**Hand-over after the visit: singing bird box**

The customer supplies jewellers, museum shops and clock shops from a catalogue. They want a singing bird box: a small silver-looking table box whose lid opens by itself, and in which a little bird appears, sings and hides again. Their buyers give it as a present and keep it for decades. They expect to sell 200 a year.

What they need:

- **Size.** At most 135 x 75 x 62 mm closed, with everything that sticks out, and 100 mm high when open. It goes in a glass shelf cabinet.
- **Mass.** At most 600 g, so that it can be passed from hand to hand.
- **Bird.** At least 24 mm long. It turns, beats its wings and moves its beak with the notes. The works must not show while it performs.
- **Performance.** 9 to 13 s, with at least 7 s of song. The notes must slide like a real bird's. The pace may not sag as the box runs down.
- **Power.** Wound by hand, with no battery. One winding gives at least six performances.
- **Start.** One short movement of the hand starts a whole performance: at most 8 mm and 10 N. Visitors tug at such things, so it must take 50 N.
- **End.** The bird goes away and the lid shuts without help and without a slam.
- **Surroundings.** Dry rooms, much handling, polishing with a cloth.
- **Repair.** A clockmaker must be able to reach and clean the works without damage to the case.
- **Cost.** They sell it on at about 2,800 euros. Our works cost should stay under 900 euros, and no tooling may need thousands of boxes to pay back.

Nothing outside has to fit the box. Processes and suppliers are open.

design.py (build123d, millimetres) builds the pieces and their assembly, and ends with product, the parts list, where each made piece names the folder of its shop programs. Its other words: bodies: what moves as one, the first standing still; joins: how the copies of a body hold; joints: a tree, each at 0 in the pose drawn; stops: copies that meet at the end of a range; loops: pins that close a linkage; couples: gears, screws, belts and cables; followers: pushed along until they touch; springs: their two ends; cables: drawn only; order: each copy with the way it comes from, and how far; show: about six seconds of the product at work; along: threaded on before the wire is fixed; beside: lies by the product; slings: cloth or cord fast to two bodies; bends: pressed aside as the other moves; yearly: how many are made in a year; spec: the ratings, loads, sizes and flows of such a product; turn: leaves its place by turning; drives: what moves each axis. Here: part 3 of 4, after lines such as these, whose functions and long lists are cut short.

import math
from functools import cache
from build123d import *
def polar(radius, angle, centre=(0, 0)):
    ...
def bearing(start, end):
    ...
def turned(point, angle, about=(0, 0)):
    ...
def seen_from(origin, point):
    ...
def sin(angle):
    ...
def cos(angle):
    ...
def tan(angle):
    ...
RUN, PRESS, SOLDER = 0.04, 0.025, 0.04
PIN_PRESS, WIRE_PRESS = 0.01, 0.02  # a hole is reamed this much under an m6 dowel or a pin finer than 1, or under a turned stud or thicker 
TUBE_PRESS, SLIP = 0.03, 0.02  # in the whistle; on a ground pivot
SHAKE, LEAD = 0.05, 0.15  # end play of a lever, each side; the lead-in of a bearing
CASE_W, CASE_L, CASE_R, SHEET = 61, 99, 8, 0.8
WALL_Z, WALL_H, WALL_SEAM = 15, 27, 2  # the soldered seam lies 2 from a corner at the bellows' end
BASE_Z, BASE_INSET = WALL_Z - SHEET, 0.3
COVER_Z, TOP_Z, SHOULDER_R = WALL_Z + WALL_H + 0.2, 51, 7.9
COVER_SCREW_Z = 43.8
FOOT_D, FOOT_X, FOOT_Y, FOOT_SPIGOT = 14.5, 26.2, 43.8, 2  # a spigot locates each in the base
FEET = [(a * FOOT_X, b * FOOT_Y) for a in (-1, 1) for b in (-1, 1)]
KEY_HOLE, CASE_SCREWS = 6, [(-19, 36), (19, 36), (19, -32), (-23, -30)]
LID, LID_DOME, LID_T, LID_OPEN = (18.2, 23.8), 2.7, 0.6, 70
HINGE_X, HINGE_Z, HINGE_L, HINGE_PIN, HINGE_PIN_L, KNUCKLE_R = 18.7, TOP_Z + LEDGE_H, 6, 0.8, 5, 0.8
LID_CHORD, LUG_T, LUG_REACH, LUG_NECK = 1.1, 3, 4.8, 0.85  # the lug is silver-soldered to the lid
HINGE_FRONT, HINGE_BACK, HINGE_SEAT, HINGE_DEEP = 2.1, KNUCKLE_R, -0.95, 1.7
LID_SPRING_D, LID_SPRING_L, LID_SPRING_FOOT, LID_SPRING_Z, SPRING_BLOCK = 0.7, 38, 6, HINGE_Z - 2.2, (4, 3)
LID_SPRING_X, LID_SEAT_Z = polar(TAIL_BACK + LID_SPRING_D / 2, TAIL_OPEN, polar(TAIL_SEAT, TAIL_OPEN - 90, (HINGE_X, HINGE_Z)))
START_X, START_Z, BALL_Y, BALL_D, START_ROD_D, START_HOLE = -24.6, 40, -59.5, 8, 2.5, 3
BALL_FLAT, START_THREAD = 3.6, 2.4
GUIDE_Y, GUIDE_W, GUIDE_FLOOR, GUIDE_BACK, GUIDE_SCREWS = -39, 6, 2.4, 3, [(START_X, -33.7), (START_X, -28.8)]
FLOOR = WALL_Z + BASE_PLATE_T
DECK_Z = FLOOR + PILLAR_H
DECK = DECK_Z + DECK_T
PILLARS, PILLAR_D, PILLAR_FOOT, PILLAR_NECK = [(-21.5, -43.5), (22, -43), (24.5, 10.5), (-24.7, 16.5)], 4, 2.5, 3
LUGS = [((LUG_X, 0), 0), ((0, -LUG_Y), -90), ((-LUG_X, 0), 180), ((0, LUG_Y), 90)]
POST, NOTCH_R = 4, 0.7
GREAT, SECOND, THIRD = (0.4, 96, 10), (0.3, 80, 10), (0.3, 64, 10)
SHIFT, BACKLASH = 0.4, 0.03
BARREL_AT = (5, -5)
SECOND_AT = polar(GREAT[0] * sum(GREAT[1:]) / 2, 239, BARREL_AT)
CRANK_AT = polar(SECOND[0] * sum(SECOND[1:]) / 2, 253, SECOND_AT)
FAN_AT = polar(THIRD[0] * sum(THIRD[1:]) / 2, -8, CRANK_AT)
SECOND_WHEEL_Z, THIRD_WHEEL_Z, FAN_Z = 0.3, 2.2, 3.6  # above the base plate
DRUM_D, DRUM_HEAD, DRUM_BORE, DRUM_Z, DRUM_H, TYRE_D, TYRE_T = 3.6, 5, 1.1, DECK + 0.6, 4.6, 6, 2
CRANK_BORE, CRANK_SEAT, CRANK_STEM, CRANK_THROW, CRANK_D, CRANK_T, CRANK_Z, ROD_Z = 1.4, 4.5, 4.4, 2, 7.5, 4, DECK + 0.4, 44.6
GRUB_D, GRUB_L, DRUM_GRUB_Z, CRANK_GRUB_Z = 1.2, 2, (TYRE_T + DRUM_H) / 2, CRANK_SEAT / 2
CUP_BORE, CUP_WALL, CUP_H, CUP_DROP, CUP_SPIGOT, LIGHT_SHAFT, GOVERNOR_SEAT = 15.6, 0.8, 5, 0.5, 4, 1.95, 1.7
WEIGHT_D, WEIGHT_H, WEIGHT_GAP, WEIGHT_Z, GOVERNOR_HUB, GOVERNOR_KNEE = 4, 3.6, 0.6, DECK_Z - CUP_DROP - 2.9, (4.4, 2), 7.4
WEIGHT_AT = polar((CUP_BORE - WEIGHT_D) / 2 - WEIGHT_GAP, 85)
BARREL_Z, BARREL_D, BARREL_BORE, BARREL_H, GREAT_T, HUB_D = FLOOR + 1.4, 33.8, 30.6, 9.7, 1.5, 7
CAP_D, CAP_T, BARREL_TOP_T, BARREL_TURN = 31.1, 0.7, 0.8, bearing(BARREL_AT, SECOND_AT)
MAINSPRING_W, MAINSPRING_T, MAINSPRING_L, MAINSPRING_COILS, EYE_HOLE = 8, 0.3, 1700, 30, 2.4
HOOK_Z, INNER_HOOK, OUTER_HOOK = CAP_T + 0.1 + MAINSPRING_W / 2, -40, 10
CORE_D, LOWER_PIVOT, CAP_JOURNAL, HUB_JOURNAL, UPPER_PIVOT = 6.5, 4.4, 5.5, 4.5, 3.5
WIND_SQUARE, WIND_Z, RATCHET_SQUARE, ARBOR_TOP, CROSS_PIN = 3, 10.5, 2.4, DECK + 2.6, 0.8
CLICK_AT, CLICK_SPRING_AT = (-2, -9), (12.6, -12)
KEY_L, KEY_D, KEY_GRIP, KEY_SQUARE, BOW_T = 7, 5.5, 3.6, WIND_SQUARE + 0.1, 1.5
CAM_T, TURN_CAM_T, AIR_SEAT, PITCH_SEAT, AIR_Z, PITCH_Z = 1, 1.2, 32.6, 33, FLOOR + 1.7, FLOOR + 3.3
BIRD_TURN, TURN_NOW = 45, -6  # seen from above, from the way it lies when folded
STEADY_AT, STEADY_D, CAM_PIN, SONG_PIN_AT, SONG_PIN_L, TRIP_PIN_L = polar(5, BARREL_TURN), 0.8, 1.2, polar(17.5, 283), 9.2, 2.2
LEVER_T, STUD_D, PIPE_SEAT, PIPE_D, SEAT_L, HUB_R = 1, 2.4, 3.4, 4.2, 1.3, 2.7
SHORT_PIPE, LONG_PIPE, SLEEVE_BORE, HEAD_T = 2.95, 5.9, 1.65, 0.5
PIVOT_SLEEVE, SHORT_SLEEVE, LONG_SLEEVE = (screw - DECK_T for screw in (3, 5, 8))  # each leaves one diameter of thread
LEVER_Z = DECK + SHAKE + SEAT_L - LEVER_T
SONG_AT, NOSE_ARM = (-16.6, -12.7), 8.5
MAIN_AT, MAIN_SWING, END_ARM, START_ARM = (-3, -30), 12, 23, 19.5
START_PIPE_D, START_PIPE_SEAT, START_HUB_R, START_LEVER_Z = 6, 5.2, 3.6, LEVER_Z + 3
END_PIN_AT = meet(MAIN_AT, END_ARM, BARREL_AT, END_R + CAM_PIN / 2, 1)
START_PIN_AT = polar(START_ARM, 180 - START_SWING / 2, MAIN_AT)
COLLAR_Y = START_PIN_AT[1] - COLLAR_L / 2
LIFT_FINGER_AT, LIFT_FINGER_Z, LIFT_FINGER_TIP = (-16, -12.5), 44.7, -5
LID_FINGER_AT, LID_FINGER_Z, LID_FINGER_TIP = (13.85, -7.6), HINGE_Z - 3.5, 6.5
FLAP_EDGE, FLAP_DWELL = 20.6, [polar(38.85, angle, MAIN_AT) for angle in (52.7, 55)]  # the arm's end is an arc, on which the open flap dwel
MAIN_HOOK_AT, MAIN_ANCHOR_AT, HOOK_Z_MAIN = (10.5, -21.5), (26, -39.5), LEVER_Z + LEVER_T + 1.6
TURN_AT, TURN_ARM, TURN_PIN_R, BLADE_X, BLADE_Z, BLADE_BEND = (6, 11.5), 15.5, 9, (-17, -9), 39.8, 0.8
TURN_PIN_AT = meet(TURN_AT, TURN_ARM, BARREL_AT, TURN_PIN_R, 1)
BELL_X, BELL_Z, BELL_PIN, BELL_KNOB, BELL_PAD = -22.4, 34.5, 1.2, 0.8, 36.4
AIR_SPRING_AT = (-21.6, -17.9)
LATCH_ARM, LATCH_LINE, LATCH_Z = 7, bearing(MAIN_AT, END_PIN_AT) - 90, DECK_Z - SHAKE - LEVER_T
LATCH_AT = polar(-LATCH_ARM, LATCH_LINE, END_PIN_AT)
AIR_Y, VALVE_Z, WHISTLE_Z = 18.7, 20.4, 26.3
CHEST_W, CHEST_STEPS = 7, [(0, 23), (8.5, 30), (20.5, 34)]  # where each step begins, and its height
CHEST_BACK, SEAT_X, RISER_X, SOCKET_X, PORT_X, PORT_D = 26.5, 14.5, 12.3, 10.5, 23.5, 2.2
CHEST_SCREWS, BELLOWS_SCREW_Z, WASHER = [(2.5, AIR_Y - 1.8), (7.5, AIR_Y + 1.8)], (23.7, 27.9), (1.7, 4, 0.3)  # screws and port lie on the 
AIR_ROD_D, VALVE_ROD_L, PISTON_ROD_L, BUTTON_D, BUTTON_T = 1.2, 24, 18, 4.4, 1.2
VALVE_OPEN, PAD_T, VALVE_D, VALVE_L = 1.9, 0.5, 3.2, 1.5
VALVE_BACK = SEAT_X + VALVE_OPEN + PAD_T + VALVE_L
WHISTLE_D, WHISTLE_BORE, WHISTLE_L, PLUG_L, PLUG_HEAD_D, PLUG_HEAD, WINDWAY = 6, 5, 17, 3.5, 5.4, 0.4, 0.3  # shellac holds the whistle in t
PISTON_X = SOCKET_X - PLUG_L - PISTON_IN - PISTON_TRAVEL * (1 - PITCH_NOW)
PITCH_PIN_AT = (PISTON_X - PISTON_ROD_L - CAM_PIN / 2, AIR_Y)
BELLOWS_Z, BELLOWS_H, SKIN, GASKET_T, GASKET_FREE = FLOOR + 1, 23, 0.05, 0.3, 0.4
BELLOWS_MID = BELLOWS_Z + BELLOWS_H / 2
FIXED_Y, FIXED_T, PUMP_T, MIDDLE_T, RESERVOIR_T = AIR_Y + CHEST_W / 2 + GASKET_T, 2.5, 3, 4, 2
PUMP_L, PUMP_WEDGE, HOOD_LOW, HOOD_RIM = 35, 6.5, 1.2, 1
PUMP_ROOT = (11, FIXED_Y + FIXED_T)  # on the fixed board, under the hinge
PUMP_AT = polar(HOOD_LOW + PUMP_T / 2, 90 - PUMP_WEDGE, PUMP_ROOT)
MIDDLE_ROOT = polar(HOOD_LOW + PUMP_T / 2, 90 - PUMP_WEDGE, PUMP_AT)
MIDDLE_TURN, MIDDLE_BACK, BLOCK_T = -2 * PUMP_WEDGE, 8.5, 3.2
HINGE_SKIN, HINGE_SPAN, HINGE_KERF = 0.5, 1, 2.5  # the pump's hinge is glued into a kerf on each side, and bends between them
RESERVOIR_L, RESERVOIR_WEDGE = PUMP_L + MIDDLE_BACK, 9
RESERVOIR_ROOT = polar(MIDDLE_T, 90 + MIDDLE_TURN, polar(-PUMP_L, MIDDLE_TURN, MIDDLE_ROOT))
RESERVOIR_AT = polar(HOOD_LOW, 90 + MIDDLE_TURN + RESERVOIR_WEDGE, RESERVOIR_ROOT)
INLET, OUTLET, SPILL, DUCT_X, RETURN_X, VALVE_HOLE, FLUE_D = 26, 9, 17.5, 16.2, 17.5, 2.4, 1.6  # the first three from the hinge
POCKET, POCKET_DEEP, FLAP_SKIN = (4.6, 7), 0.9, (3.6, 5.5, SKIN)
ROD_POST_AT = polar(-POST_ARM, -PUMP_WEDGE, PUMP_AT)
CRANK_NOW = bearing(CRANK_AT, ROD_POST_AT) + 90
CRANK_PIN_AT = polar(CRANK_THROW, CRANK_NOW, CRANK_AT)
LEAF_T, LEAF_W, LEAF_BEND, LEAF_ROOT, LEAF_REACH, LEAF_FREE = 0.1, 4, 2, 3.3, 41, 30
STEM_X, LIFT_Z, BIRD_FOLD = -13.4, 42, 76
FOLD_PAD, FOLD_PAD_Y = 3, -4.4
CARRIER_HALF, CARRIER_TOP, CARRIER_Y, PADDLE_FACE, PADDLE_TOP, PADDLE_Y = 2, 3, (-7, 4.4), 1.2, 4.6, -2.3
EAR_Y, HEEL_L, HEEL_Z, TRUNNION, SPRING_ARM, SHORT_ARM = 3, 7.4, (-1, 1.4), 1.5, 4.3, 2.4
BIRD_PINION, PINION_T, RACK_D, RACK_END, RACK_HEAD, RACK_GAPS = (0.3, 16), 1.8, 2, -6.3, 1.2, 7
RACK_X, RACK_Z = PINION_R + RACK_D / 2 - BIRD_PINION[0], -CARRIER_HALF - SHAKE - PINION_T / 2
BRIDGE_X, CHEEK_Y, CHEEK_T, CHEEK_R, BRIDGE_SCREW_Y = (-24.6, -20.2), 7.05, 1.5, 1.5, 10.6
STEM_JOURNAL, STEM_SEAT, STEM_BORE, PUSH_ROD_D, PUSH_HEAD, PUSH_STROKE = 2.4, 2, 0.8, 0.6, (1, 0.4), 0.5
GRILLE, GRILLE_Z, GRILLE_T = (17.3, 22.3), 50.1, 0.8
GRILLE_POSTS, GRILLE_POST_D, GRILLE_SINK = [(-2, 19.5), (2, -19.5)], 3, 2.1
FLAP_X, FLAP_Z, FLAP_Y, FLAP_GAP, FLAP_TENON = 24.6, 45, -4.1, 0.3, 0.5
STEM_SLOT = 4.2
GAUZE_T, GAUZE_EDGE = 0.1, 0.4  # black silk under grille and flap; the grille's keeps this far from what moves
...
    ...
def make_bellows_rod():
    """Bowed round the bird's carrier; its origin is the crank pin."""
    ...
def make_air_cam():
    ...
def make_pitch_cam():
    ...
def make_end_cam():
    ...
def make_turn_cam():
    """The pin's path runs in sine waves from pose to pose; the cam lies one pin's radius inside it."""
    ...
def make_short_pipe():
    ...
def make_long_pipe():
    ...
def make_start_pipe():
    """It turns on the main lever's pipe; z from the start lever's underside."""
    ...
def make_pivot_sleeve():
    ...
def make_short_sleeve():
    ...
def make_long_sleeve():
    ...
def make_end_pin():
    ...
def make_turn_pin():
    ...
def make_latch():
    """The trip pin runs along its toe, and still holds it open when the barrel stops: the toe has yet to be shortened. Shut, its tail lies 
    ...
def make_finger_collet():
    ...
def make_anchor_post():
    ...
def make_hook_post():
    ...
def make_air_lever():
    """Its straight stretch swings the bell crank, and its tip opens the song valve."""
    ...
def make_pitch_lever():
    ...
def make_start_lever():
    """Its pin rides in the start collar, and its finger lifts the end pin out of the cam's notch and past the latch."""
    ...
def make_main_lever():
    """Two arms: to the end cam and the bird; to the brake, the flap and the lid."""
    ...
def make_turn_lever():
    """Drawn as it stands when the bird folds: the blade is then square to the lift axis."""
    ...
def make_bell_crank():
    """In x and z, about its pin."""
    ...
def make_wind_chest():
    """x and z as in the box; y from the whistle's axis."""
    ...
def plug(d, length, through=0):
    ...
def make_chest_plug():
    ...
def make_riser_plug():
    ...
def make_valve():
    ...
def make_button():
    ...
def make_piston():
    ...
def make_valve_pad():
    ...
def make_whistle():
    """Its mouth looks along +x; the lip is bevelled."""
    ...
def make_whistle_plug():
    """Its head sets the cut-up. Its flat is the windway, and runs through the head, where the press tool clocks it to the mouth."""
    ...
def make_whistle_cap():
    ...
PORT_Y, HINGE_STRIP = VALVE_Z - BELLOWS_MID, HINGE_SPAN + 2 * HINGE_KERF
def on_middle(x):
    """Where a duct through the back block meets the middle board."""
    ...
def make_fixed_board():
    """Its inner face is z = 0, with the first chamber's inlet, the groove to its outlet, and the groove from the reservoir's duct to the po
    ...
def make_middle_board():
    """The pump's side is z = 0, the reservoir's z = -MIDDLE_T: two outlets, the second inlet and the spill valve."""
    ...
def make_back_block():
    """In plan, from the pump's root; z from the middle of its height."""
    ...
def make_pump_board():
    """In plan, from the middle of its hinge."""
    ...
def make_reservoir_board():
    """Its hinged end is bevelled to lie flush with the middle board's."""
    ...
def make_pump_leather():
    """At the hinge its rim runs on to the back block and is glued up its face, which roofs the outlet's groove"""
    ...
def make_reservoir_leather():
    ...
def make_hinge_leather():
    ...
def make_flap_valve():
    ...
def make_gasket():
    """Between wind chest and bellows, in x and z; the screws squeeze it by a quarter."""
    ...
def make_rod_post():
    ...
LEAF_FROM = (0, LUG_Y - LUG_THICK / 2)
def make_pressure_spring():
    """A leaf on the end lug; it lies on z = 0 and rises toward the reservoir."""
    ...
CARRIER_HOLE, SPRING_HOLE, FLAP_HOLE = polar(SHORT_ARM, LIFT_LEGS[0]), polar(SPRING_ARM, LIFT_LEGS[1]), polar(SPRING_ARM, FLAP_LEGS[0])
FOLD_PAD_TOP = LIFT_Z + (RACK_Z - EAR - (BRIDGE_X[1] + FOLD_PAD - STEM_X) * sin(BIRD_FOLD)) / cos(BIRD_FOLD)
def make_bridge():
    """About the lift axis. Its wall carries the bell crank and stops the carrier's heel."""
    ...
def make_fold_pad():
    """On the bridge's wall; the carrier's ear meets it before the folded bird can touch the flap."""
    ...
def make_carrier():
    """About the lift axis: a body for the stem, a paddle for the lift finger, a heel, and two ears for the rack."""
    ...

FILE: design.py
def make_spring_sleeve():
    return plug(2.3, CHEEK_Y - CARRIER_Y[1] - SHAKE, TRUNNION + 0.05)


def make_stem():
    """Hollow, for the push rod; z from the lift axis."""
    foot, belly = RACK_Z - PINION_T / 2, BELLY_Z - LIFT_Z
    with BuildPart() as stem:
        with BuildSketch(Plane.XZ):
            shape(*[(d / 2, z) for d, z in (
                (STEM_BORE, foot), (STEM_SEAT - 0.2, foot), (STEM_SEAT + PRESS, foot + 0.1), (STEM_SEAT + PRESS, foot + PINION_T), (STEM_JOURNAL - RUN, foot + PINION_T),
                (STEM_JOURNAL - RUN, CARRIER_TOP + SHAKE), (3.6, CARRIER_TOP + SHAKE), (3.6, belly - 3.2), (STEM_D, belly + SOCKET_Z[0]), (STEM_SEAT - SOLDER, belly + SOCKET_Z[0]),
                (STEM_SEAT - SOLDER, belly + SOCKET_Z[1] - 0.1), (STEM_SEAT - 0.2, belly + SOCKET_Z[1]), (STEM_BORE, belly + SOCKET_Z[1]))])
        revolve(axis=Axis.Z)
    return stem.part


def make_bird_pinion():
    with BuildPart() as pinion:
        teeth(*BIRD_PINION, 0, 0, PINION_T)
        bore(STEM_SEAT, 0, PINION_T)
    return pinion.part


RACK_PITCH = math.pi * BIRD_PINION[0]


def make_rack():
    """Round, with a domed head; it lies along z, with its teeth toward +x and a gap at z = 0."""
    module, top, line = BIRD_PINION[0], TURN_AT[1], RACK_D / 2 - BIRD_PINION[0]
    root, mouth = (RACK_PITCH / 4 + BACKLASH / 2 + depth * module * tan(20) for depth in (-1.25, 1.5))
    with BuildPart() as rack:
        with BuildSketch(Plane.XZ):
            with BuildLine():
                Polyline((0, top), (0, RACK_END), (RACK_D / 2 - 0.2, RACK_END), ((RACK_D - RUN) / 2, RACK_END + 0.2), ((RACK_D - RUN) / 2, top - RACK_HEAD), (1.4, top - RACK_HEAD), (1.4, top - 0.6))
                TangentArc((0, top), (1.4, top - 0.6), tangent=(1, 0))
            make_face()
        revolve(axis=Axis.Z)
        with BuildSketch(Plane.XZ):
            with GridLocations(0, RACK_PITCH, 1, RACK_GAPS):
                shape((line - 1.25 * module, -root), (line + 1.5 * module, -mouth), (line + 1.5 * module, mouth), (line - 1.25 * module, root))
        extrude(amount=RACK_D, both=True, mode=CUT)
    return rack.part


PUSH_ROD_L = BELLY_Z + PUSH_TOP - BELL_PAD


def make_push_rod():
    with BuildPart() as push_rod:
        rod(PUSH_ROD_D, 0, PUSH_ROD_L)
        rod(PUSH_HEAD[0], PUSH_ROD_L - PUSH_HEAD[1], PUSH_ROD_L)
    return push_rod.part


def bird_gate(inset):
    """The outline through which the bird rises."""
    with BuildSketch() as gate:
        with BuildLine():
            FilletPolyline(*GATE, radius=1, close=True)
        make_face()
        if inset:
            offset(amount=-inset)
    return gate.sketch


def scrollwork(whorls):
    """Piercings: curled leaves that turn about the middle of each whorl."""
    leaves = []
    for k, (x, y, r) in enumerate(whorls):
        hand, count = 1 if k % 2 else -1, 1 if r < 1.6 else 3 if r < 2.3 else 5 if r < 3.2 else 6
        for n in range(count):
            turn = 47 * k + 360 * n / count
            if count == 1:
                tip, back, heel, belly = (polar(r * share, turn + hand * a, (x, y)) for share, a in ((1, 0), (0.75, 90), (1, 180), (0.2, 270)))
            else:
                step = 360 / count
                tip, back, heel, belly = (polar(r * share, turn + hand * a * step, (x, y)) for share, a in LEAF_POINTS[count > 3])
            leaves.append(Face(Wire([Edge.make_three_point_arc(tip, back, heel), Edge.make_three_point_arc(heel, belly, tip)])))
    return [leaf if leaf.normal_at().Z > 0 else -leaf for leaf in leaves]


def make_grille():
    gate, leaves = bird_gate(0), scrollwork(GRILLE_WHORLS)
    with BuildPart() as grille:
        with BuildSketch():
            Ellipse(*GRILLE)
            add(gate, mode=CUT)
            web(((STEM_X, 0), STEM_SLOT / 2), ((-5, 0), STEM_SLOT / 2), mode=CUT)
            with Locations((HINGE_X, 0)):
                Rectangle(2 * HINGE_FRONT + 0.4, 16, mode=CUT)
                RectangleRounded(5.2, LUG_T + 0.6, 0.3, mode=CUT)
            add(leaves, mode=CUT)
        extrude(amount=GRILLE_T)
        for at in GRILLE_POSTS:
            hole(1.3, (*at, GRILLE_T), (0, 0, -1), GRILLE_T, sink=GRILLE_SINK)
    return grille.part


def make_flap():
    gate, leaves = bird_gate(FLAP_GAP), scrollwork(FLAP_WHORLS)
    with BuildPart() as flap:
        with BuildSketch():
            add(gate)
            add(leaves, mode=CUT)
            with Locations((FLAP_TENON, FLAP_Y)):
                Rectangle(2.1, LEVER_T + 0.1, mode=CUT)
        extrude(amount=GRILLE_T)
    return flap.part


def make_grille_gauze():
    """It leaves room for the bird, the hinge, the posts and the pad that stops the flap."""
    gate = bird_gate(-GAUZE_EDGE)
    with BuildPart() as gauze:
        with BuildSketch():
            Ellipse(GRILLE[0] - GAUZE_EDGE, GRILLE[1] - GAUZE_EDGE)
            add(gate, mode=CUT)
            web(((STEM_X, 0), STEM_SLOT / 2 + GAUZE_EDGE), ((-5, 0), STEM_SLOT / 2 + GAUZE_EDGE), mode=CUT)
            with Locations((HINGE_X, 0)):
                Rectangle(2 * (HINGE_FRONT + 0.2 + GAUZE_EDGE), 16 + 2 * GAUZE_EDGE, mode=CUT)
            dots(GRILLE_POST_D + 0.2, *GRILLE_POSTS)
            dots(2, (9, FLAP_Y))
        extrude(amount=GAUZE_T)
    return gauze.part


def make_flap_gauze():
    """Slit for the flap's arm, which is soldered on first."""
    gate, half = bird_gate(FLAP_GAP), LEVER_T / 2 + 0.2
    with BuildPart() as gauze:
        with BuildSketch():
            add(gate)
            shape((FLAP_TENON - 2.7, FLAP_Y - half), (12, FLAP_Y - half), (12, FLAP_Y + half), (FLAP_TENON - 2.7, FLAP_Y + half), mode=CUT)
        extrude(amount=GAUZE_T)
    return gauze.part


FLAP_TOE = (FLAP_EDGE + 0.6 + 0.45, LEVER_Z + LEVER_T / 2 + 0.25)


def make_flap_arm():
    """In x and z, about its stud: a tail for the main lever, a pad that stops under the grille, and a tenon for the flap."""
    origin = FLAP_X, FLAP_Z
    with BuildPart() as arm:
        with BuildSketch():
            web((origin, HUB_R - 0.2), ((FLAP_X, FLAP_Z - SPRING_ARM), 1.2), (FLAP_TOE, 0.6), origin=origin)
            web((origin, 1.4), ((13, 45.8), 0.9), ((9, 48.4), 0.8), ((FLAP_TENON + 2, GRILLE_Z - 1.2), 0.7), origin=origin)
            web(((9, 48.4), 0.7), ((9, GRILLE_Z - 0.6), 0.6), origin=origin)
            shape(*[seen_from(origin, (FLAP_TENON + x, GRILLE_Z + z)) for x, z in ((-2.5, -1.2), (2.5, -1.8), (2.5, 0), (1, 0), (1, GRILLE_T), (-1, GRILLE_T), (-1, 0), (-2.5, 0))])
            dots(PIPE_SEAT)
            dots(0.4, FLAP_HOLE)
        extrude(amount=LEVER_T)
    return arm.part


# ---------------------------------------------------------------- bird


def half_section(back, belly, half, side, skirt):
    """Half an oval from back to belly, with a straight skirt past the parting plane."""
    a, b = Vector(back[0], 0, back[1]), Vector(belly[0], 0, belly[1])
    out, down = Vector(0, side * half, 0), Vector(0, -side * skirt, 0)
    points = [(a + b) / 2 + (a - b) / 2 * cos(22.5 * k) + out * sin(22.5 * k) for k in range(9)]
    oval = Edge.make_spline(points, [out * (math.pi / 8), out * (-math.pi / 8)], parameters=list(range(9)), scale=False)
    corners = [b, b + down, a + down, a] if skirt else [b, a]
    return Wire([oval, *(Edge.make_line(p, q) for p, q in zip(corners, corners[1:]))])


def faired(rows):
    """The rows, with one more on the smooth curve between each two."""
    beyond = [[3 * a - 3 * b + c for a, b, c in zip(*three)] for three in (rows[:3], rows[:-4:-1])]
    wide = [beyond[0], *rows, beyond[1]]
    between = [[(9 * (b + c) - a - d) / 16 for a, b, c, d in zip(*wide[k:k + 4])] for k in range(len(rows) - 1)]
    return [row for pair in zip(rows, between) for row in pair] + rows[-1:]


def bird_rows(wall):
    """Sections from rump to crown, less a wall: back, belly and half width."""
    rows = []
    for back, belly, half in BIRD_ROWS:
        across = bearing(back, belly)
        rows.append((*polar(1.05 * wall, across, back), *polar(-1.05 * wall, across, belly), half - 1.02 * wall))
    for angle in (0, 30, 58, 83):
        centre, r = polar((HEAD_R - wall) * sin(angle), HEAD_LEAN, HEAD_AT), (HEAD_R - wall) * cos(angle)
        rows.append((*polar(r, HEAD_LEAN + 90, centre), *polar(r, HEAD_LEAN - 90, centre), r))
    return faired(faired(rows))


@cache
def bird_half(side, wall=0.0, skirt=0.0):
    """One side of the body, less a wall; it runs on past the open rump."""
    return Solid.make_loft([half_section(row[:2], row[2:4], row[4], side, skirt) for row in bird_rows(wall)])

def shell(side):
    outside, inside = bird_half(side), bird_half(side, SHELL_T, 1)
    with BuildPart() as half:
        add(outside)
        add(inside, mode=CUT)
        block((RUMP_X - 5, RUMP_X), (-5, 5), (0, 8), CUT)
        bore(SOCKET_D + SOLDER, -1, 2)
        block((BEAK_AT[0], BEAK_TIP), (-GAPE[2], GAPE[2]), GAPE[:2], CUT)
        block(WING_SLOT, (0, side * 5), (WING_Z - WING_ARM_T / 2 - SHAKE, WING_Z + WING_ARM_T / 2 + SHAKE), CUT)
        block(WING_WINDOW[0], (0, side * 5), WING_WINDOW[1], CUT)
        bore(BIRD_PIN + 0.05, 0, 10, (WING_AT[0], side * WING_AT[1]))
        for d, (x, z) in ((BIRD_PIN + 0.05, ROCKER_AT), (BIRD_PIN + 0.05, TAIL_AT), (EYE_D + 0.05, EYE_AT)):
            hole(d, (x, 0, z), (0, side, 0), 5)
    return half.part


def make_left_shell():
    return shell(1)


def make_right_shell():
    return shell(-1)


def vane_places(side):
    """Where the body's feathers end, in staggered rows: x toward the tail, z outward."""
    def spot(row, angle):
        back, belly = Vector(row[0], 0, row[1]), Vector(row[2], 0, row[3])
        return (back + belly) / 2 + (back - belly) / 2 * cos(angle) + Vector(0, side * row[4] * sin(angle), 0)

    rows, places = bird_rows(-COAT), []
    for k in range(3, 4 * len(BIRD_ROWS) - 2, 3):
        for angle in range(20 + 17 * (k % 2), 165, 35):
            at = spot(rows[k], angle)
            along, across = spot(rows[k - 1], angle) - spot(rows[k + 1], angle), spot(rows[k], angle + 5) - spot(rows[k], angle - 5)
            if all((at - place.origin).length > VANE_W + 0.1 for place in places) and abs(at.Y) > VANE_W / 2 + 0.1:
                places.append(Plane(at, along, across.cross(along) * side))
    return places


def plumage(side):
    """It covers the seam and the pins' ends; the flank under the wing stays bare."""
    outside, inside, flank = bird_half(side, -COAT), bird_half(side, -GLUE, 1), wing_outline()
    ends = (-VANE_L / 2, -VANE_W / 2), (-VANE_L / 2, VANE_W / 2)
    tip = Face(Wire([Edge.make_three_point_arc(ends[0], (VANE_L / 2 - back, 0), ends[1]) for back in (0, BARB_D)]))
    with BuildPart() as coat:
        add(outside)
        add(inside, mode=CUT)
        block((RUMP_X - 5, RUMP_X - 0.1), (-5, 5), (0, 8), CUT)
        bore(SOCKET_D + 0.2, -1, 2)
        bore(BIRD_PIN + 0.05, WING_Z, 10, (WING_AT[0], side * WING_AT[1]))
        block((BEAK_AT[0], BEAK_TIP), (-GAPE[2], GAPE[2]), (GAPE[0] - COAT, GAPE[1]), CUT)
        hole(EYE_D + 0.05, (EYE_AT[0], 0, EYE_AT[1]), (0, side, 0), 5)
        bare = extrude(side_plane(side * WING_AT[1]) * Pos(SHELL_T, 0) * flank, amount=3, dir=(0, side, 0), mode=CUT)
        add([Solid.extrude(place.offset(-SHELL_T) * tip, place.z_dir * 2 * SHELL_T) for place in vane_places(side) if bare.distance_to(place.origin) > 0.6 * VANE_W and place.origin.Z > 1], mode=CUT)
    return coat.part


def make_left_plumage():
    return plumage(1)


def make_right_plumage():
    return plumage(-1)


def wing_form(side, wall):
    """The barrel-shaped form whose skin is a wing."""
    x, y, z = WING_CROWN
    axis, ring = (x, side * (y - WING_SWEEP), z), WING_SWEEP - WING_CUP
    out = Vector(polar(1, side * 90 - 20))
    with BuildPart() as form:
        with BuildSketch(Plane(axis, out, out.cross(Vector(0, 0, 1)))):
            with BuildLine():
                rim = ThreePointArc(*(polar(WING_CUP - wall, a, (ring, 0)) for a in (-60, 0, 60)))
                Line(rim @ 0, rim @ 1)
            make_face()
        revolve(axis=Axis(axis, (0, 0, 1)), revolution_arc=40)
    return form.part


def wing_outline():
    """In x and z, with a scalloped trailing edge."""
    tip, root = Vector(WING_OUTLINE[0]), Vector(WING_OUTLINE[-1])
    steps = [root + (tip - root) * (k / WING_FEATHERS) for k in range(WING_FEATHERS + 1)]
    with BuildSketch() as outline:
        with BuildLine():
            Spline(*WING_OUTLINE)
            for a, b in zip(steps, steps[1:]):
                SagittaArc(a, b, 0.4)
        make_face()
    return outline.sketch


def wing(side):
    outside, inside, outline = wing_form(side, 0), wing_form(side, SHELL_T), wing_outline()
    with BuildPart() as blade:
        add(outside)
        add(inside, mode=CUT)
        extrude(side_plane(0) * outline, amount=6, dir=(0, side, 0), mode=Mode.INTERSECT)
    return blade.part


def make_left_wing():
    return wing(1)


def make_right_wing():
    return wing(-1)


def flight_feathers(side):
    """They cover a wing, and their tips stand past its trailing edge."""
    outside, inside, outline = wing_form(side, -COAT), wing_form(side, -GLUE), wing_outline()
    tip, root = Vector(WING_OUTLINE[0]), Vector(WING_OUTLINE[-1])
    with BuildSketch() as vanes:
        add(outline)
        for k in range(1, WING_FEATHERS + 1):
            with Locations(Location(root + (tip - root) * (k / WING_FEATHERS), 12)):
                with Locations((FLIGHT_L / 2 - BARB_L, 0)):
                    Ellipse(FLIGHT_L / 2, FLIGHT_W / 2)
        for k in range(1, WING_FEATHERS):
            with Locations(Location(root + (tip - root) * ((k + 0.5) / WING_FEATHERS), 12)):
                Rectangle(2 * FLIGHT_L - 2 * BARB_L, BARB_D, mode=CUT)
    with BuildPart() as feathers:
        add(outside)
        add(inside, mode=CUT)
        extrude(side_plane(0) * vanes.sketch, amount=6, dir=(0, side, 0), mode=Mode.INTERSECT)
    return feathers.part


def make_left_flight_feathers():
    return flight_feathers(1)


def make_right_flight_feathers():
    return flight_feathers(-1)


def wing_inside(x, z):
    """How far out the shut wing's inner face lies."""
    ring = WING_SWEEP - WING_CUP + math.sqrt((WING_CUP - SHELL_T) ** 2 - (z - WING_CROWN[2]) ** 2)
    return math.sqrt(ring**2 - (x - WING_CROWN[0]) ** 2) + WING_CROWN[1] - WING_SWEEP


def make_wing_arm():
    """About its pin, with the wing spread: a seat for the wing, a finger behind the rocker, and a spur for the hair spring."""
    seat = [turned(seen_from(WING_AT, (x, wing_inside(x, WING_Z + WING_ARM_T / 2) - 0.02)), -WING_SPREAD) for x in (WING_AT[0] - 1.1, WING_AT[0] + 0.9)]
    with BuildPart() as arm:
        with BuildSketch():
            shape(*seat, (0.6, 0), (-0.6, 0))
            web((WING_AT, 0.68), ((ROCKER_STEP - 0.3, 0.36), 0.3), origin=WING_AT)
            Circle(WING_PIPE_D / 2 + 0.4)
            web((WING_AT, 0.5), ((HAIR_ROOT[0] + 0.25, HAIR_ROOT[1]), 0.35), origin=WING_AT)
            dots(WING_PIPE_D)
        extrude(amount=WING_ARM_T)
    return arm.part


def make_wing_pipe():
    with BuildPart() as bush:
        rod(WING_PIPE_D - SOLDER, 0, WING_PIPE_L)
        bore(BIRD_BEARING, 0, WING_PIPE_L)
    return bush.part


def make_bird_socket():
    return plug(SOCKET_D, SOCKET_Z[1] - SOCKET_Z[0], STEM_SEAT)


def make_bird_frame():
    """In x and z: one of the two plates between which rocker, beak and tail turn."""
    seat = math.sqrt((SOCKET_D / 2) ** 2 - FRAME_Y**2) + SOLDER
    with BuildPart() as frame:
        with BuildSketch():
            web((TAIL_AT, 0.7), (ROCKER_AT, 1), ((-1.5, 2.3), 1.2), ((2, 2.3), 1.2), ((6, 4), 1.1), ((8, 7.5), 0.9), ((8.4, 9.8), 0.75), (BEAK_AT, 0.65), ((8.6, 12.5), 0.65))
            shape((-seat, 0), (seat, 0), (seat, SOCKET_Z[1] + 0.02), (-seat, SOCKET_Z[1] + 0.02), mode=CUT)
            dots(BIRD_PIN - PIN_PRESS, TAIL_AT, ROCKER_AT, BEAK_AT)
        extrude(amount=FRAME_T)
    return frame.part


TAIL_TOE, TAIL_TOE_Z, TAIL_ROOT, TANG_L, TANG_H = 1.9, -0.1, RUMP_X - TAIL_AT[0] - 0.25, 1.2, 1.2
BILL_ROOT, BILL_Z = 1.1, GAPE_Z - BEAK_AT[1] - 0.06
STEP_LEAN = 13


def make_rocker():
    """In x and z, as the push rod lifts it: a heel on the tail, a step for the wing arms and a finger that opens the beak."""
    fork = bearing(ROCKER_AT, KNOB_AT)
    step = [(ROCKER_STEP + (z - WING_Z + WING_ARM_T / 2) * tan(STEP_LEAN), z) for z in (4.2, 7.9)]
    with BuildPart() as rocker:
        with BuildSketch():
            web(((TAIL_AT[0] + TAIL_TOE, TAIL_AT[1] + TAIL_TOE_Z + 0.35), 0.35), ((ROCKER_AT[0], ROCKER_AT[1] + 0.55), 0.35), origin=ROCKER_AT)
            web((ROCKER_AT, 0.8), ((0, PUSH_TOP + 0.7), 0.7), ((4.6, 4.3), 0.65), origin=ROCKER_AT)
            shape(*[seen_from(ROCKER_AT, p) for p in (step[0], (5.25, 4.3), (5.6, 8.2), polar(-0.9, fork + 60, KNOB_AT), polar(-0.9, fork, KNOB_AT), (4.65, 9.2), step[1])])
            with Locations(Location(seen_from(ROCKER_AT, KNOB_AT), fork)):
                with Locations((-0.55, -0.45)):
                    RectangleRounded(1.8, 2 * KNOB_R + 0.2, 0.2)
                with Locations((0.3, 0.5)):
                    RectangleRounded(1.9, 2 * KNOB_R + 1, 0.2, mode=CUT)
            dots(BIRD_BEARING)
        extrude(amount=ROCKER_T)
    return rocker.part


def make_tail_lever():
    """In x and z, about its pin: a tang for the tail and a toe for the rocker."""
    back, half = TAIL_ROOT - TANG_L, TANG_H / 2
    with BuildPart() as lever:
        with BuildSketch():
            shape((back, -half), (TAIL_TOE + 0.25, -half), (TAIL_TOE + 0.25, TAIL_TOE_Z), (0.65, TAIL_TOE_Z), (0.65, half), (back, half))
            dots(BIRD_BEARING)
        extrude(amount=ROCKER_T)
    return lever.part


def make_tail():
    """A fan of feathers with loose barbs, glued round the tang; from its lever's pin. They are drawn as one"""
    with BuildPart() as tail:
        for k in range(TAIL_FEATHERS):
            rank = k - (TAIL_FEATHERS - 1) / 2
            length = RUMP_X - TAIL_TIP - 0.25 * rank**2
            for share, wide, thick in TAIL_QUILL:
                with BuildSketch(Plane((TAIL_ROOT - share * length, rank * TAIL_FAN * (1 + share / 2), TAIL_RISE * share - 0.05 * rank**2), (0, 0, 1), (1, 0, 0))):
                    Ellipse(thick * (1 - abs(rank) / 7), wide)
            loft()
            for rise in (-35, 0, 35):
                with Locations(Plane((TAIL_ROOT - length + 0.3, 1.5 * rank * TAIL_FAN, TAIL_RISE - 0.05 * rank**2 + 0.2 * sin(rise)), z_dir=(-cos(rise), 0.15 * rank, sin(rise)))):
                    Cylinder(BARB_D / 2, BARB_L, align=LOW)
        with Locations((TAIL_ROOT, 0, 0)):
            Box(2 * TANG_L + SOLDER, ROCKER_T + SOLDER, TANG_H + SOLDER, mode=CUT)
    return tail.part


def bill(rows, way):
    """Half a beak, flat on the gape: rows of x, half width and height."""
    return Solid.make_loft([Wire([Edge.make_three_point_arc((x, -w, 0), (x, 0, way * h), (x, w, 0)), Edge.make_line((x, w, 0), (x, -w, 0))]) for x, w, h in rows], ruled=True)


def make_upper_beak():
    tip, gape = BEAK_TIP - BEAK_AT[0], GAPE_Z - BEAK_AT[1]
    with BuildPart() as beak:
        add(Pos(0, 0, gape) * bill([(0.6, 0.7, 1.2), (1.8, 0.68, 1.1), (3, 0.5, 0.7), (tip, 0.2, 0.25)], 1))
        block((-0.7, 0.7), (-FRAME_Y + 0.02, FRAME_Y - 0.02), (gape, gape + 1))
    return beak.part


def make_beak_lever():
    """In x and z, about its pin, drawn shut; the weight of its knob shuts it."""
    knob = turned(seen_from(BEAK_AT, KNOB_AT), BEAK_OPEN)
    with BuildPart() as lever:
        with BuildSketch():
            web(((1.3, BILL_Z - 0.4), 0.39), ((0, 0), 0.66), ((knob[0] * 0.7, knob[1] * 0.7), 0.25), (knob, 0.25))
            dots(2 * KNOB_R, knob, mode=Mode.ADD)
            with Locations((BILL_ROOT + 1, 0)):
                Rectangle(2, 4, mode=CUT)
            dots(BIRD_BEARING)
        extrude(amount=ROCKER_T)
    return lever.part


def make_lower_beak():
    with BuildPart() as beak:
        add(Pos(0, 0, BILL_Z) * bill([(BILL_ROOT, 0.65, 0.85), (2.5, 0.52, 0.6), (BEAK_TIP - BEAK_AT[0] - 0.4, 0.2, 0.22)], -1))
    return beak.part


# ---------------------------------------------------------------- wire, springs and bought parts


def make_lift_finger():
    return bent_wire(*WIRES["lift finger"])


def make_lid_finger():
    return bent_wire(*WIRES["lid finger"])


def make_brake():
    return bent_wire(*WIRES["brake"])


def make_governor_spring():
    return bent_wire(*WIRES["governor spring"])


def make_click_spring():
    return bent_wire(*WIRES["click spring"])


def make_latch_spring():
    return bent_wire(*WIRES["latch spring"])


def make_air_spring():
    return bent_wire(*WIRES["air spring"])


def make_lid_spring():
    return bent_wire(*WIRES["lid spring"])


def make_lift_spring():
    return bent_wire(*WIRES["lift spring"])


def make_flap_spring():
    return bent_wire(*WIRES["flap spring"])


def make_hair_spring():
    return bent_wire(*WIRES["hair spring"])


def make_claw():
    return bent_wire(*WIRES["claw"])


def coil(name):
    wire, outside, _, _, fitted, _ = COILS[name]
    with BuildPart() as spring:
        rod(outside, 0, fitted)
        bore(outside - 2 * wire, 0, fitted)
    return spring.part


def make_start_spring():
    return coil("start")


def make_closing_spring():
    return coil("closing")


def make_rack_spring():
    return coil("rack")


def make_valve_spring():
    return coil("valve")


def make_piston_spring():
    return coil("piston")


@cache
def make_pin(d, length):
    """A dowel, or a length of ground wire."""
    with BuildPart() as pin:
        rod(d, 0, length)
        lead_in(pin, d / 10, 0, length)
    return pin.part


@cache
def make_screw(d, length, countersunk=False):
    """Slotted: DIN 84, or DIN 963."""
    pitch, head, high, cone = SCREW[d]
    top = 0 if countersunk else high
    with BuildPart() as screw:
        rod(d, -length, 0)
        lead_in(screw, 0.6 * pitch, -length)
        if countersunk:
            Cone(d / 2, cone / 2, (cone - d) / 2, align=(Align.CENTER, Align.CENTER, Align.MAX))
        else:
            rod(head, 0, high)
            lead_in(screw, 0.1, high)
        with Locations((0, 0, top)):
            Box(2 * head, d / 4, d / 2, mode=CUT)
    return screw.part


def make_grub_screw():
    """Slotted, DIN 551; its tip is z = 0."""
    with BuildPart() as screw:
        rod(GRUB_D, 0, GRUB_L)
        lead_in(screw, 0.2, 0)
        with Locations((0, 0, GRUB_L)):
            Box(2 * GRUB_D, 0.2, 0.8, mode=CUT)
    return screw.part


def make_washer():
    inside, outside, thick = WASHER
    with BuildPart() as washer:
        rod(outside, 0, thick)
        bore(inside, 0, thick)
    return washer.part


def make_eye():
    with BuildPart() as eye:
        Sphere(EYE_D / 2)
    return eye.part


# ---------------------------------------------------------------- assembly


def on(point, z, turn=0):
    return Location((*point, z), (0, 0, turn))


def aimed(origin, z_way, x_way=None):
    """A place whose z runs along z_way."""
    return Plane(origin=Vector(origin), x_dir=x_way and Vector(x_way), z_dir=Vector(z_way)).location


def in_bird(x, y, z):
    return [*polar(math.hypot(x, y), BIRD_YAW + bearing((0, 0), (x, y)), (STEM_X, 0)), BELLY_Z + z]


def along_elbow(name, side=1):
    """The place of a bent wire, or of its mirror image in y."""
    points = [(x, side * y, z) for x, y, z in ELBOWS[name]]
    foot, arm = legs_of(points)
    return aimed(points[0], foot.cross(arm), foot)


def copies(name, first, last=0):
    return [f"{name}-{k}" for k in (range(first, last + 1) if last else range(1, first + 1))]


EAST, NORTH, UP, WEST, SOUTH, DOWN = [1, 0, 0], [0, 1, 0], [0, 0, 1], [-1, 0, 0], [0, -1, 0], [0, 0, -1]
ON_EDGE, OVER = Rot(90, 0, 0), Rot(180, 0, 0)
BIRD, LIFT, LID_HINGE = on((STEM_X, 0), BELLY_Z, BIRD_YAW), Pos(STEM_X, 0, LIFT_Z), Pos(HINGE_X, 0, HINGE_Z)
FIXED_BOARD, MIDDLE_BOARD = on(PUMP_ROOT, BELLOWS_MID) * ON_EDGE, on(MIDDLE_ROOT, BELLOWS_MID, MIDDLE_TURN) * ON_EDGE
WHISTLE = aimed((SOCKET_X, AIR_Y, WHISTLE_Z), WEST, UP)
RESERVOIR_TURN, SONG_Z, CAMS_Z = MIDDLE_TURN + RESERVOIR_WEDGE, FLOOR + SHAKE + SHORT_PIPE, BARREL_Z + BARREL_H
VALVE_TIP, PISTON_TIP, FLAP_FACE = VALVE_BACK - VALVE_ROD_L, PISTON_X - PISTON_ROD_L, FLAP_POST_AT[1] - POST / 2
CLOSING_LINE, TURN_LEVER_NOW = bearing(MAIN_HOOK_AT, MAIN_ANCHOR_AT), turn_lever_angle(TURN_NOW)
LID_SPRING_Y, LIFT_SPRING_Y, FLAP_SPRING_Y = LID_SPRING_L - 0.5, CARRIER_Y[1] + 0.7, FLAP_Y + 1.25
LID_SPRING_DIP = bearing((0, LID_SEAT_Z), (LID_SPRING_Y, LID_SPRING_Z))
FLAP_FLOOR, FLAP_PLACE = POCKET_DEEP - FLAP_SKIN[2], -0.8
WINGS = [BIRD * on((WING_AT[0], side * WING_AT[1]), 0, -side * WING_SPREAD) * Pos(-WING_AT[0], -side * WING_AT[1], 0) for side in (1, -1)]
GOVERNOR = [on(FAN_AT, WEIGHT_Z, turn) for turn in (0, 180)]
WEIGHT_TURN = bearing((GOVERNOR_KNEE, 0), WEIGHT_AT)
KEY = Pos(KEY_L / 2, 0, KEY_D / 2) * Rot(0, 90, 0)  # the key is loose, and lies under the box


if __name__ == "__main__":
    foot, pillar, lug_bar, grille_post, button, flap_valve = make_foot(), make_pillar(), make_lug(), make_grille_post(), make_button(), make_flap_valve()
    short_pipe, long_pipe, long_sleeve, pivot_sleeve, grub_screw, washer = make_short_pipe(), make_long_pipe(), make_long_sleeve(), make_pivot_sleeve(), make_grub_screw(), make_washer()
    pump_leather, hinge_leather, bird_frame, wing_arm, wing_pipe, hair_spring = make_pump_leather(), make_hinge_leather(), make_bird_frame(), make_wing_arm(), make_wing_pipe(), make_hair_spring()
    claw, eye, spring_hook, collet, weight, governor_spring = make_claw(), make_eye(), make_spring_hook(), make_finger_collet(), make_governor_weight(), make_governor_spring()
    assembly = Compound(children=[
        Pos(0, 0, WALL_Z) * make_wall(),  # Wall-1
        Pos(0, 0, BASE_Z) * make_base(),  # Base-1
        *[on(at, FOOT_D / 2) * foot for at in FEET],  # Foot
        Pos(0, 0, COVER_Z) * make_cover(),  # Cover-1
        *[aimed((*at, COVER_SCREW_Z), polar(1, angle), polar(1, angle + 90)) * make_screw(1.2, 3, True) for at, angle in COVER_SCREWS],  # Cover screw
        Pos(0, 0, TOP_Z) * make_bezel(),  # Bezel-1
        LID_HINGE * make_hinge_block(),  # Hinge block-1
        LID_HINGE * Pos(0, HINGE_PIN_L / 2, 0) * ON_EDGE * make_pin(HINGE_PIN, HINGE_PIN_L),  # Hinge pin-1
        LID_HINGE * Rot(0, LID_OPEN, 0) * Pos(-HINGE_X, 0, 0) * make_lid(),  # Lid-1
        LID_HINGE * Rot(0, LID_OPEN, 0) * Pos(0, LUG_T / 2, 0) * ON_EDGE * make_lid_lug(),  # Lid lug-1
        Pos(LID_SPRING_X, LID_SPRING_Y, LID_SPRING_Z) * Rot(LID_SPRING_DIP, 0, 0) * make_lid_spring(),  # Lid spring-1
        Pos(LID_SPRING_X - LID_SPRING_FOOT, LID_SPRING_Y, TOP_Z - SHEET) * make_spring_block(),  # Spring block-1
        Pos(LID_SPRING_X - LID_SPRING_FOOT + SPRING_BLOCK[0] / 2, LID_SPRING_Y, LID_SPRING_Z - LID_SPRING_D / 2) * OVER * grub_screw,  # Grub screw-1
        aimed((START_X, BALL_Y, START_Z), NORTH) * make_start_ball(),  # Start ball-1
        aimed((START_X, BALL_Y + BALL_FLAT, START_Z), NORTH) * make_start_rod(),  # Start rod-1
        aimed((START_X, COLLAR_Y, START_Z), NORTH) * make_start_collar(),  # Start collar-1
        aimed((START_X, COLLAR_Y, START_Z), SOUTH) * make_start_spring(),  # Start spring-1
        on((START_X, GUIDE_Y), DECK) * make_start_guide(),  # Start guide-1
        *[on(at, DECK + GUIDE_FLOOR) * make_screw(1.6, 4, True) for at in GUIDE_SCREWS],  # Guide screw
        *[on(at, DECK_Z) * make_pin(CAM_PIN, GUIDE_PIN_L) for at in GUIDE_PINS],  # Guide pin
        Pos(0, 0, WALL_Z) * make_base_plate(),  # Base plate-1
        *[on(at, BASE_Z) * OVER * make_screw(2, 3) for at in CASE_SCREWS],  # Case screw
        *[on(at, WALL_Z, angle) * lug_bar for at, angle in LUGS[:3]],  # Lug
        on(LUGS[3][0], WALL_Z, LUGS[3][1]) * make_spring_lug(),  # Spring lug-1
        *[on(at, FLOOR) * pillar for at in PILLARS],  # Pillar
        Pos(0, 0, DECK_Z) * make_upper_plate(),  # Upper plate-1
        *[on(at, DECK) * make_screw(2, 4) for at in PILLARS],  # Pillar screw
        on(BARREL_AT, BARREL_Z, BARREL_TURN) * make_barrel(),  # Barrel-1
        on(BARREL_AT, BARREL_Z) * make_barrel_cap(),  # Barrel cap-1
        on(BARREL_AT, 0) * make_barrel_arbor(),  # Barrel arbor-1
        on(BARREL_AT, BARREL_Z + HOOK_Z - MAINSPRING_W / 2) * make_mainspring(),  # Mainspring-1
        aimed((*polar(CORE_D / 2, INNER_HOOK, BARREL_AT), BARREL_Z + HOOK_Z), polar(1, INNER_HOOK)) * spring_hook,  # Spring hook-1
        aimed((*polar(BARREL_BORE / 2, OUTER_HOOK, BARREL_AT), BARREL_Z + HOOK_Z), polar(-1, OUTER_HOOK)) * spring_hook,  # Spring hook-2
        on(BARREL_AT, AIR_Z) * make_air_cam(),  # Air cam-1
        on(BARREL_AT, PITCH_Z) * make_pitch_cam(),  # Pitch cam-1
        on(BARREL_AT, AIR_Z) * Pos(SONG_PIN_AT) * make_pin(STEADY_D, SONG_PIN_L),  # Song pin-1
        on(BARREL_AT, CAMS_Z) * make_end_cam(),  # End cam-1
        on(BARREL_AT, CAMS_Z) * Pos(TRIP_PIN_AT) * make_pin(STEADY_D, TRIP_PIN_L),  # Trip pin-1
        on(BARREL_AT, CAMS_Z + CAM_T) * make_turn_cam(),  # Turn cam-1
        on(BARREL_AT, CAMS_Z - BARREL_TOP_T) * Pos(STEADY_AT) * make_pin(STEADY_D, 3),  # Steady pin-1
        on(BARREL_AT, DECK + SHAKE) * make_ratchet(),  # Ratchet-1
        on(BARREL_AT, CROSS_PIN_Z) * aimed((-2.5, 0, 0), EAST) * make_pin(CROSS_PIN, 5),  # Cross pin-1
        on(CLICK_AT, DECK + SHAKE) * make_click(),  # Click-1
        on(CLICK_AT, DECK) * pivot_sleeve,  # Pivot sleeve-1
        on(CLICK_AT, DECK) * Pos(0, 0, PIVOT_SLEEVE) * make_screw(1.6, 3),  # Pivot screw-1
        along_elbow("click spring") * make_click_spring(),  # Click spring-1
        KEY * make_key_pipe(),  # Key pipe-1
        KEY * aimed((-BOW_T / 2, 0, -KEY_GRIP - 2), EAST, NORTH) * make_key_bow(),  # Key bow-1
        on(SECOND_AT, FLOOR, bearing(SECOND_AT, BARREL_AT) + 180 / GREAT[2]) * make_second_pinion(),  # Second pinion-1
        on(SECOND_AT, FLOOR + SECOND_WHEEL_Z, bearing(SECOND_AT, CRANK_AT)) * make_second_wheel(),  # Second wheel-1
        on(CRANK_AT, FLOOR, bearing(CRANK_AT, SECOND_AT) + 180 / SECOND[2]) * make_crank_pinion(),  # Crank pinion-1
        on(CRANK_AT, FLOOR + THIRD_WHEEL_Z, bearing(CRANK_AT, FAN_AT)) * make_third_wheel(),  # Third wheel-1
        on(FAN_AT, FLOOR, bearing(FAN_AT, CRANK_AT) + 180 / THIRD[2]) * make_fan_pinion(),  # Fan pinion-1
        on(FAN_AT, FLOOR + FAN_Z) * make_fan(),  # Fan-1
        GOVERNOR[0] * make_governor_hub(),  # Governor hub-1
        *[place * along_elbow("governor spring") * governor_spring for place in GOVERNOR],  # Governor spring
        *[place * on(WEIGHT_AT, 0, WEIGHT_TURN) * weight for place in GOVERNOR],  # Governor weight
        on(FAN_AT, DECK_Z - CUP_DROP) * make_governor_cup(),  # Governor cup-1
        on(FAN_AT, DRUM_Z) * make_brake_drum(),  # Brake drum-1
        on(FAN_AT, DRUM_Z) * make_brake_tyre(),  # Brake tyre-1
        on(FAN_AT, DRUM_Z) * aimed(((DRUM_BORE - SLIP) / 2, 0, DRUM_GRUB_Z), EAST) * grub_screw,  # Grub screw-2
        on(CRANK_AT, CRANK_Z, CRANK_NOW) * make_crank(),  # Crank-1
        on(CRANK_AT, CRANK_Z, CRANK_NOW) * aimed((0, (CRANK_BORE - SLIP) / 2, CRANK_GRUB_Z), NORTH) * grub_screw,  # Grub screw-3
        on(CRANK_PIN_AT, ROD_Z) * make_bellows_rod(),  # Bellows rod-1
        on(CRANK_PIN_AT, ROD_Z - SHAKE) * pivot_sleeve,  # Pivot sleeve-2
        on(CRANK_PIN_AT, ROD_Z - SHAKE) * Pos(0, 0, PIVOT_SLEEVE) * make_screw(1.6, 3),  # Pivot screw-2
        on(ROD_POST_AT, ROD_Z - SHAKE) * pivot_sleeve,  # Pivot sleeve-3
        on(ROD_POST_AT, ROD_Z - SHAKE) * Pos(0, 0, PIVOT_SLEEVE) * make_screw(1.6, 3),  # Pivot screw-3
        on(SONG_AT, FLOOR) * long_sleeve,  # Long sleeve-1
        on(SONG_AT, FLOOR + LONG_SLEEVE + WASHER[2]) * make_screw(1.6, 8),  # Lever screw-1
        on(SONG_AT, SONG_Z) * OVER * short_pipe,  # Short pipe-1
        on(SONG_AT, AIR_Z) * make_air_lever(),  # Air lever-1
        on(AIR_SPRING_AT, FLOOR + 0.15, AIR_SPRING[0]) * make_air_spring(),  # Air spring-1
        on(SONG_AT, SONG_Z) * short_pipe,  # Short pipe-2
        on(SONG_AT, PITCH_Z) * make_pitch_lever(),  # Pitch lever-1
        on(PITCH_PIN_AT, PITCH_Z) * make_pin(CAM_PIN, 8),  # Pitch pin-1

        on(MAIN_AT, DECK) * long_sleeve,  # Long sleeve-2
        on(MAIN_AT, DECK) * Pos(0, 0, LONG_SLEEVE) * make_screw(1.6, 8),  # Lever screw-2
        on(MAIN_AT, DECK + SHAKE) * long_pipe,  # Long pipe-2
        on(MAIN_AT, LEVER_Z) * make_main_lever(),  # Main lever-1
        on(END_PIN_AT, 0) * make_end_pin(),  # End pin-1
        on(LATCH_AT, LATCH_Z, LATCH_LINE) * make_latch(),  # Latch-1
        on(LATCH_AT, DECK_Z) * OVER * pivot_sleeve,  # Pivot sleeve-4
        on(LATCH_AT, DECK_Z) * OVER * Pos(0, 0, PIVOT_SLEEVE) * make_screw(1.6, 3),  # Pivot screw-4
        along_elbow("latch spring") * make_latch_spring(),  # Latch spring-1
        on(BANKING_AT, DECK) * OVER * make_pin(CAM_PIN, 3),  # Banking pin-1
        on(MAIN_HOOK_AT, LEVER_Z) * make_hook_post(),  # Hook post-1
        on(MAIN_ANCHOR_AT, DECK_Z) * make_anchor_post(),  # Anchor post-1
        aimed((*polar(CAM_PIN / 2, CLOSING_LINE, MAIN_HOOK_AT), HOOK_Z_MAIN), polar(1, CLOSING_LINE)) * make_closing_spring(),  # Closing spring-1
        *[on(at, LEVER_Z) * collet for at in (LIFT_FINGER_AT, LID_FINGER_AT)],  # Finger collet
        on(LIFT_FINGER_AT, LEVER_Z, 90) * make_lift_finger(),  # Lift finger-1
        on(LID_FINGER_AT, LEVER_Z, 90) * make_lid_finger(),  # Lid finger-1
        along_elbow("brake") * make_brake(),  # Brake-1
        on(TURN_AT, DECK) * make_short_sleeve(),  # Short sleeve-1
        on(TURN_AT, DECK) * Pos(0, 0, SHORT_SLEEVE) * make_screw(1.6, 5),  # Turn lever screw-1
        on(TURN_AT, DECK + SHAKE) * short_pipe,  # Short pipe-3
        on(TURN_AT, LEVER_Z, TURN_LEVER_NOW) * make_turn_lever(),  # Turn lever-1
        on(turned(TURN_PIN_AT, TURN_LEVER_NOW, TURN_AT), 0) * make_turn_pin(),  # Turn pin-1
        on(MAIN_AT, START_LEVER_Z) * make_start_pipe(),  # Start pipe-1
        on(MAIN_AT, START_LEVER_Z) * make_start_lever(),  # Start lever-1
        on(START_PIN_AT, START_LEVER_Z) * make_pin(CAM_PIN, 6),  # Start pin-1
        Pos(0, AIR_Y, 0) * make_wind_chest(),  # Wind chest-1
        *[on(at, WALL_Z + 0.1) * OVER * make_screw(1.6, 4, True) for at in CHEST_SCREWS],  # Chest screw
        aimed((CHEST_BACK, AIR_Y, VALVE_Z), WEST) * make_chest_plug(),  # Chest plug-1
        Pos(RISER_X, AIR_Y, CHEST_STEPS[1][1]) * OVER * make_riser_plug(),  # Riser plug-1
        aimed((VALVE_BACK, AIR_Y, VALVE_Z), WEST) * make_pin(AIR_ROD_D, VALVE_ROD_L),  # Valve rod-1
        aimed((VALVE_BACK, AIR_Y, VALVE_Z), WEST) * make_valve(),  # Valve-1
        aimed((VALVE_BACK - VALVE_L, AIR_Y, VALVE_Z), WEST) * make_valve_pad(),  # Valve pad-1
        aimed((VALVE_BACK, AIR_Y, VALVE_Z), EAST) * make_valve_spring(),  # Valve spring-1
        aimed((VALVE_TIP, AIR_Y, VALVE_Z), EAST) * button,  # Button-1
        WHISTLE * make_whistle(),  # Whistle-1
        WHISTLE * make_whistle_plug(),  # Whistle plug-1
        WHISTLE * Pos(0, 0, WHISTLE_L) * make_whistle_cap(),  # Whistle cap-1
        aimed((PISTON_X, AIR_Y, WHISTLE_Z), WEST) * make_piston(),  # Piston-1
        aimed((PISTON_X, AIR_Y, WHISTLE_Z), WEST) * make_pin(AIR_ROD_D, PISTON_ROD_L),  # Piston rod-1
        aimed((PISTON_TIP + BUTTON_T, AIR_Y, WHISTLE_Z), EAST) * make_piston_spring(),  # Piston spring-1
        aimed((PISTON_TIP, AIR_Y, WHISTLE_Z), EAST) * button,  # Button-2
        Pos(0, FIXED_Y + (GASKET_FREE - GASKET_T) / 2, 0) * ON_EDGE * make_gasket(),  # Gasket-1
        FIXED_BOARD * make_fixed_board(),  # Fixed board-1
        MIDDLE_BOARD * make_middle_board(),  # Middle board-1
        on(PUMP_ROOT, BELLOWS_MID) * make_back_block(),  # Back block-1
        *[aimed((PORT_X, PUMP_ROOT[1] + BLOCK_T, z), NORTH) * washer for z in BELLOWS_SCREW_Z],  # Washer
        on(SONG_AT, FLOOR + LONG_SLEEVE) * washer,  # Washer-3
        *[aimed((PORT_X, PUMP_ROOT[1] + BLOCK_T + WASHER[2], z), NORTH) * make_screw(1.6, 8) for z in BELLOWS_SCREW_Z],  # Bellows screw
        on(PUMP_AT, BELLOWS_MID, -PUMP_WEDGE) * make_pump_board(),  # Pump board-1
        on(ROD_POST_AT, BELLOWS_Z + BELLOWS_H) * make_rod_post(),  # Rod post-1
        aimed((*PUMP_ROOT, BELLOWS_MID), NORTH, WEST) * pump_leather,  # Pump leather-1
        aimed((*MIDDLE_ROOT, BELLOWS_MID), polar(1, MIDDLE_TURN - 90), polar(-1, MIDDLE_TURN)) * pump_leather,  # Pump leather-2
        aimed((*PUMP_AT, BELLOWS_MID), polar(1, 90 - PUMP_WEDGE), polar(1, -PUMP_WEDGE)) * Pos(0, 0, -HINGE_SKIN / 2) * hinge_leather,  # Hinge leather-1
        aimed((*RESERVOIR_ROOT, BELLOWS_MID), polar(1, MIDDLE_TURN + 90), polar(1, MIDDLE_TURN)) * make_reservoir_leather(),  # Reservoir leather-1
        aimed((*RESERVOIR_AT, BELLOWS_MID), polar(1, RESERVOIR_TURN + 90), polar(1, RESERVOIR_TURN)) * make_reservoir_board(),  # Reservoir board-1
        aimed((*polar(HOOD_LOW + RESERVOIR_T - HINGE_STRIP / 2, MIDDLE_TURN + 90, RESERVOIR_ROOT), BELLOWS_MID), polar(-1, MIDDLE_TURN), polar(1, MIDDLE_TURN + 90)) * hinge_leather,  # Hinge leather-2
        FIXED_BOARD * Pos(-INLET, FLAP_PLACE, FLAP_FLOOR) * flap_valve,  # Flap valve-1
        MIDDLE_BOARD * Pos(-INLET, FLAP_PLACE, -POCKET_DEEP) * flap_valve,  # Flap valve-2
        MIDDLE_BOARD * Pos(-OUTLET, FLAP_PLACE, FLAP_FLOOR - MIDDLE_T) * flap_valve,  # Flap valve-3
        MIDDLE_BOARD * Pos(on_middle(DUCT_X), FLAP_PLACE, FLAP_FLOOR - MIDDLE_T) * flap_valve,  # Flap valve-4
        MIDDLE_BOARD * Pos(-SPILL, FLAP_PLACE, FLAP_FLOOR - MIDDLE_T) * flap_valve,  # Flap valve-5
        aimed((*LEAF_FROM, BELLOWS_MID), SOUTH, EAST) * make_pressure_spring(),  # Pressure spring-1
        aimed((LEAF_FROM[0], LEAF_FROM[1] - LEAF_T, BELLOWS_MID), SOUTH) * make_screw(1.2, 2),  # Leaf screw-1
        LIFT * make_bridge(),  # Bridge-1
        aimed((BRIDGE_X[1], FOLD_PAD_Y, FOLD_PAD_TOP - FOLD_PAD / 2), EAST, NORTH) * make_fold_pad(),  # Fold pad-1
        *[on(at, DECK + PIVOT_SLEEVE) * make_screw(1.6, 3) for at in BRIDGE_SCREWS],  # Bridge screw
        Pos(BELL_X, LEVER_T / 2, BELL_Z) * ON_EDGE * make_bell_crank(),  # Bell crank-1
        aimed((BELL_X, -CHEEK_Y - CHEEK_T, BELL_Z), NORTH) * make_pin(BELL_PIN, 12),  # Bell crank pin-1
        LIFT * make_carrier(),  # Carrier-1
        LIFT * aimed((0, -CHEEK_Y - CHEEK_T, 0), NORTH) * make_pin(TRUNNION, 5),  # Short trunnion-1
        LIFT * aimed((0, CHEEK_Y + CHEEK_T, 0), SOUTH) * make_pin(TRUNNION, 6),  # Long trunnion-1
        LIFT * aimed((0, CARRIER_Y[1], 0), NORTH) * make_spring_sleeve(),  # Spring sleeve-1
        LIFT * aimed((0, LIFT_SPRING_Y, 0), NORTH, (CARRIER_HOLE[0], 0, CARRIER_HOLE[1])) * make_lift_spring(),  # Lift spring-1
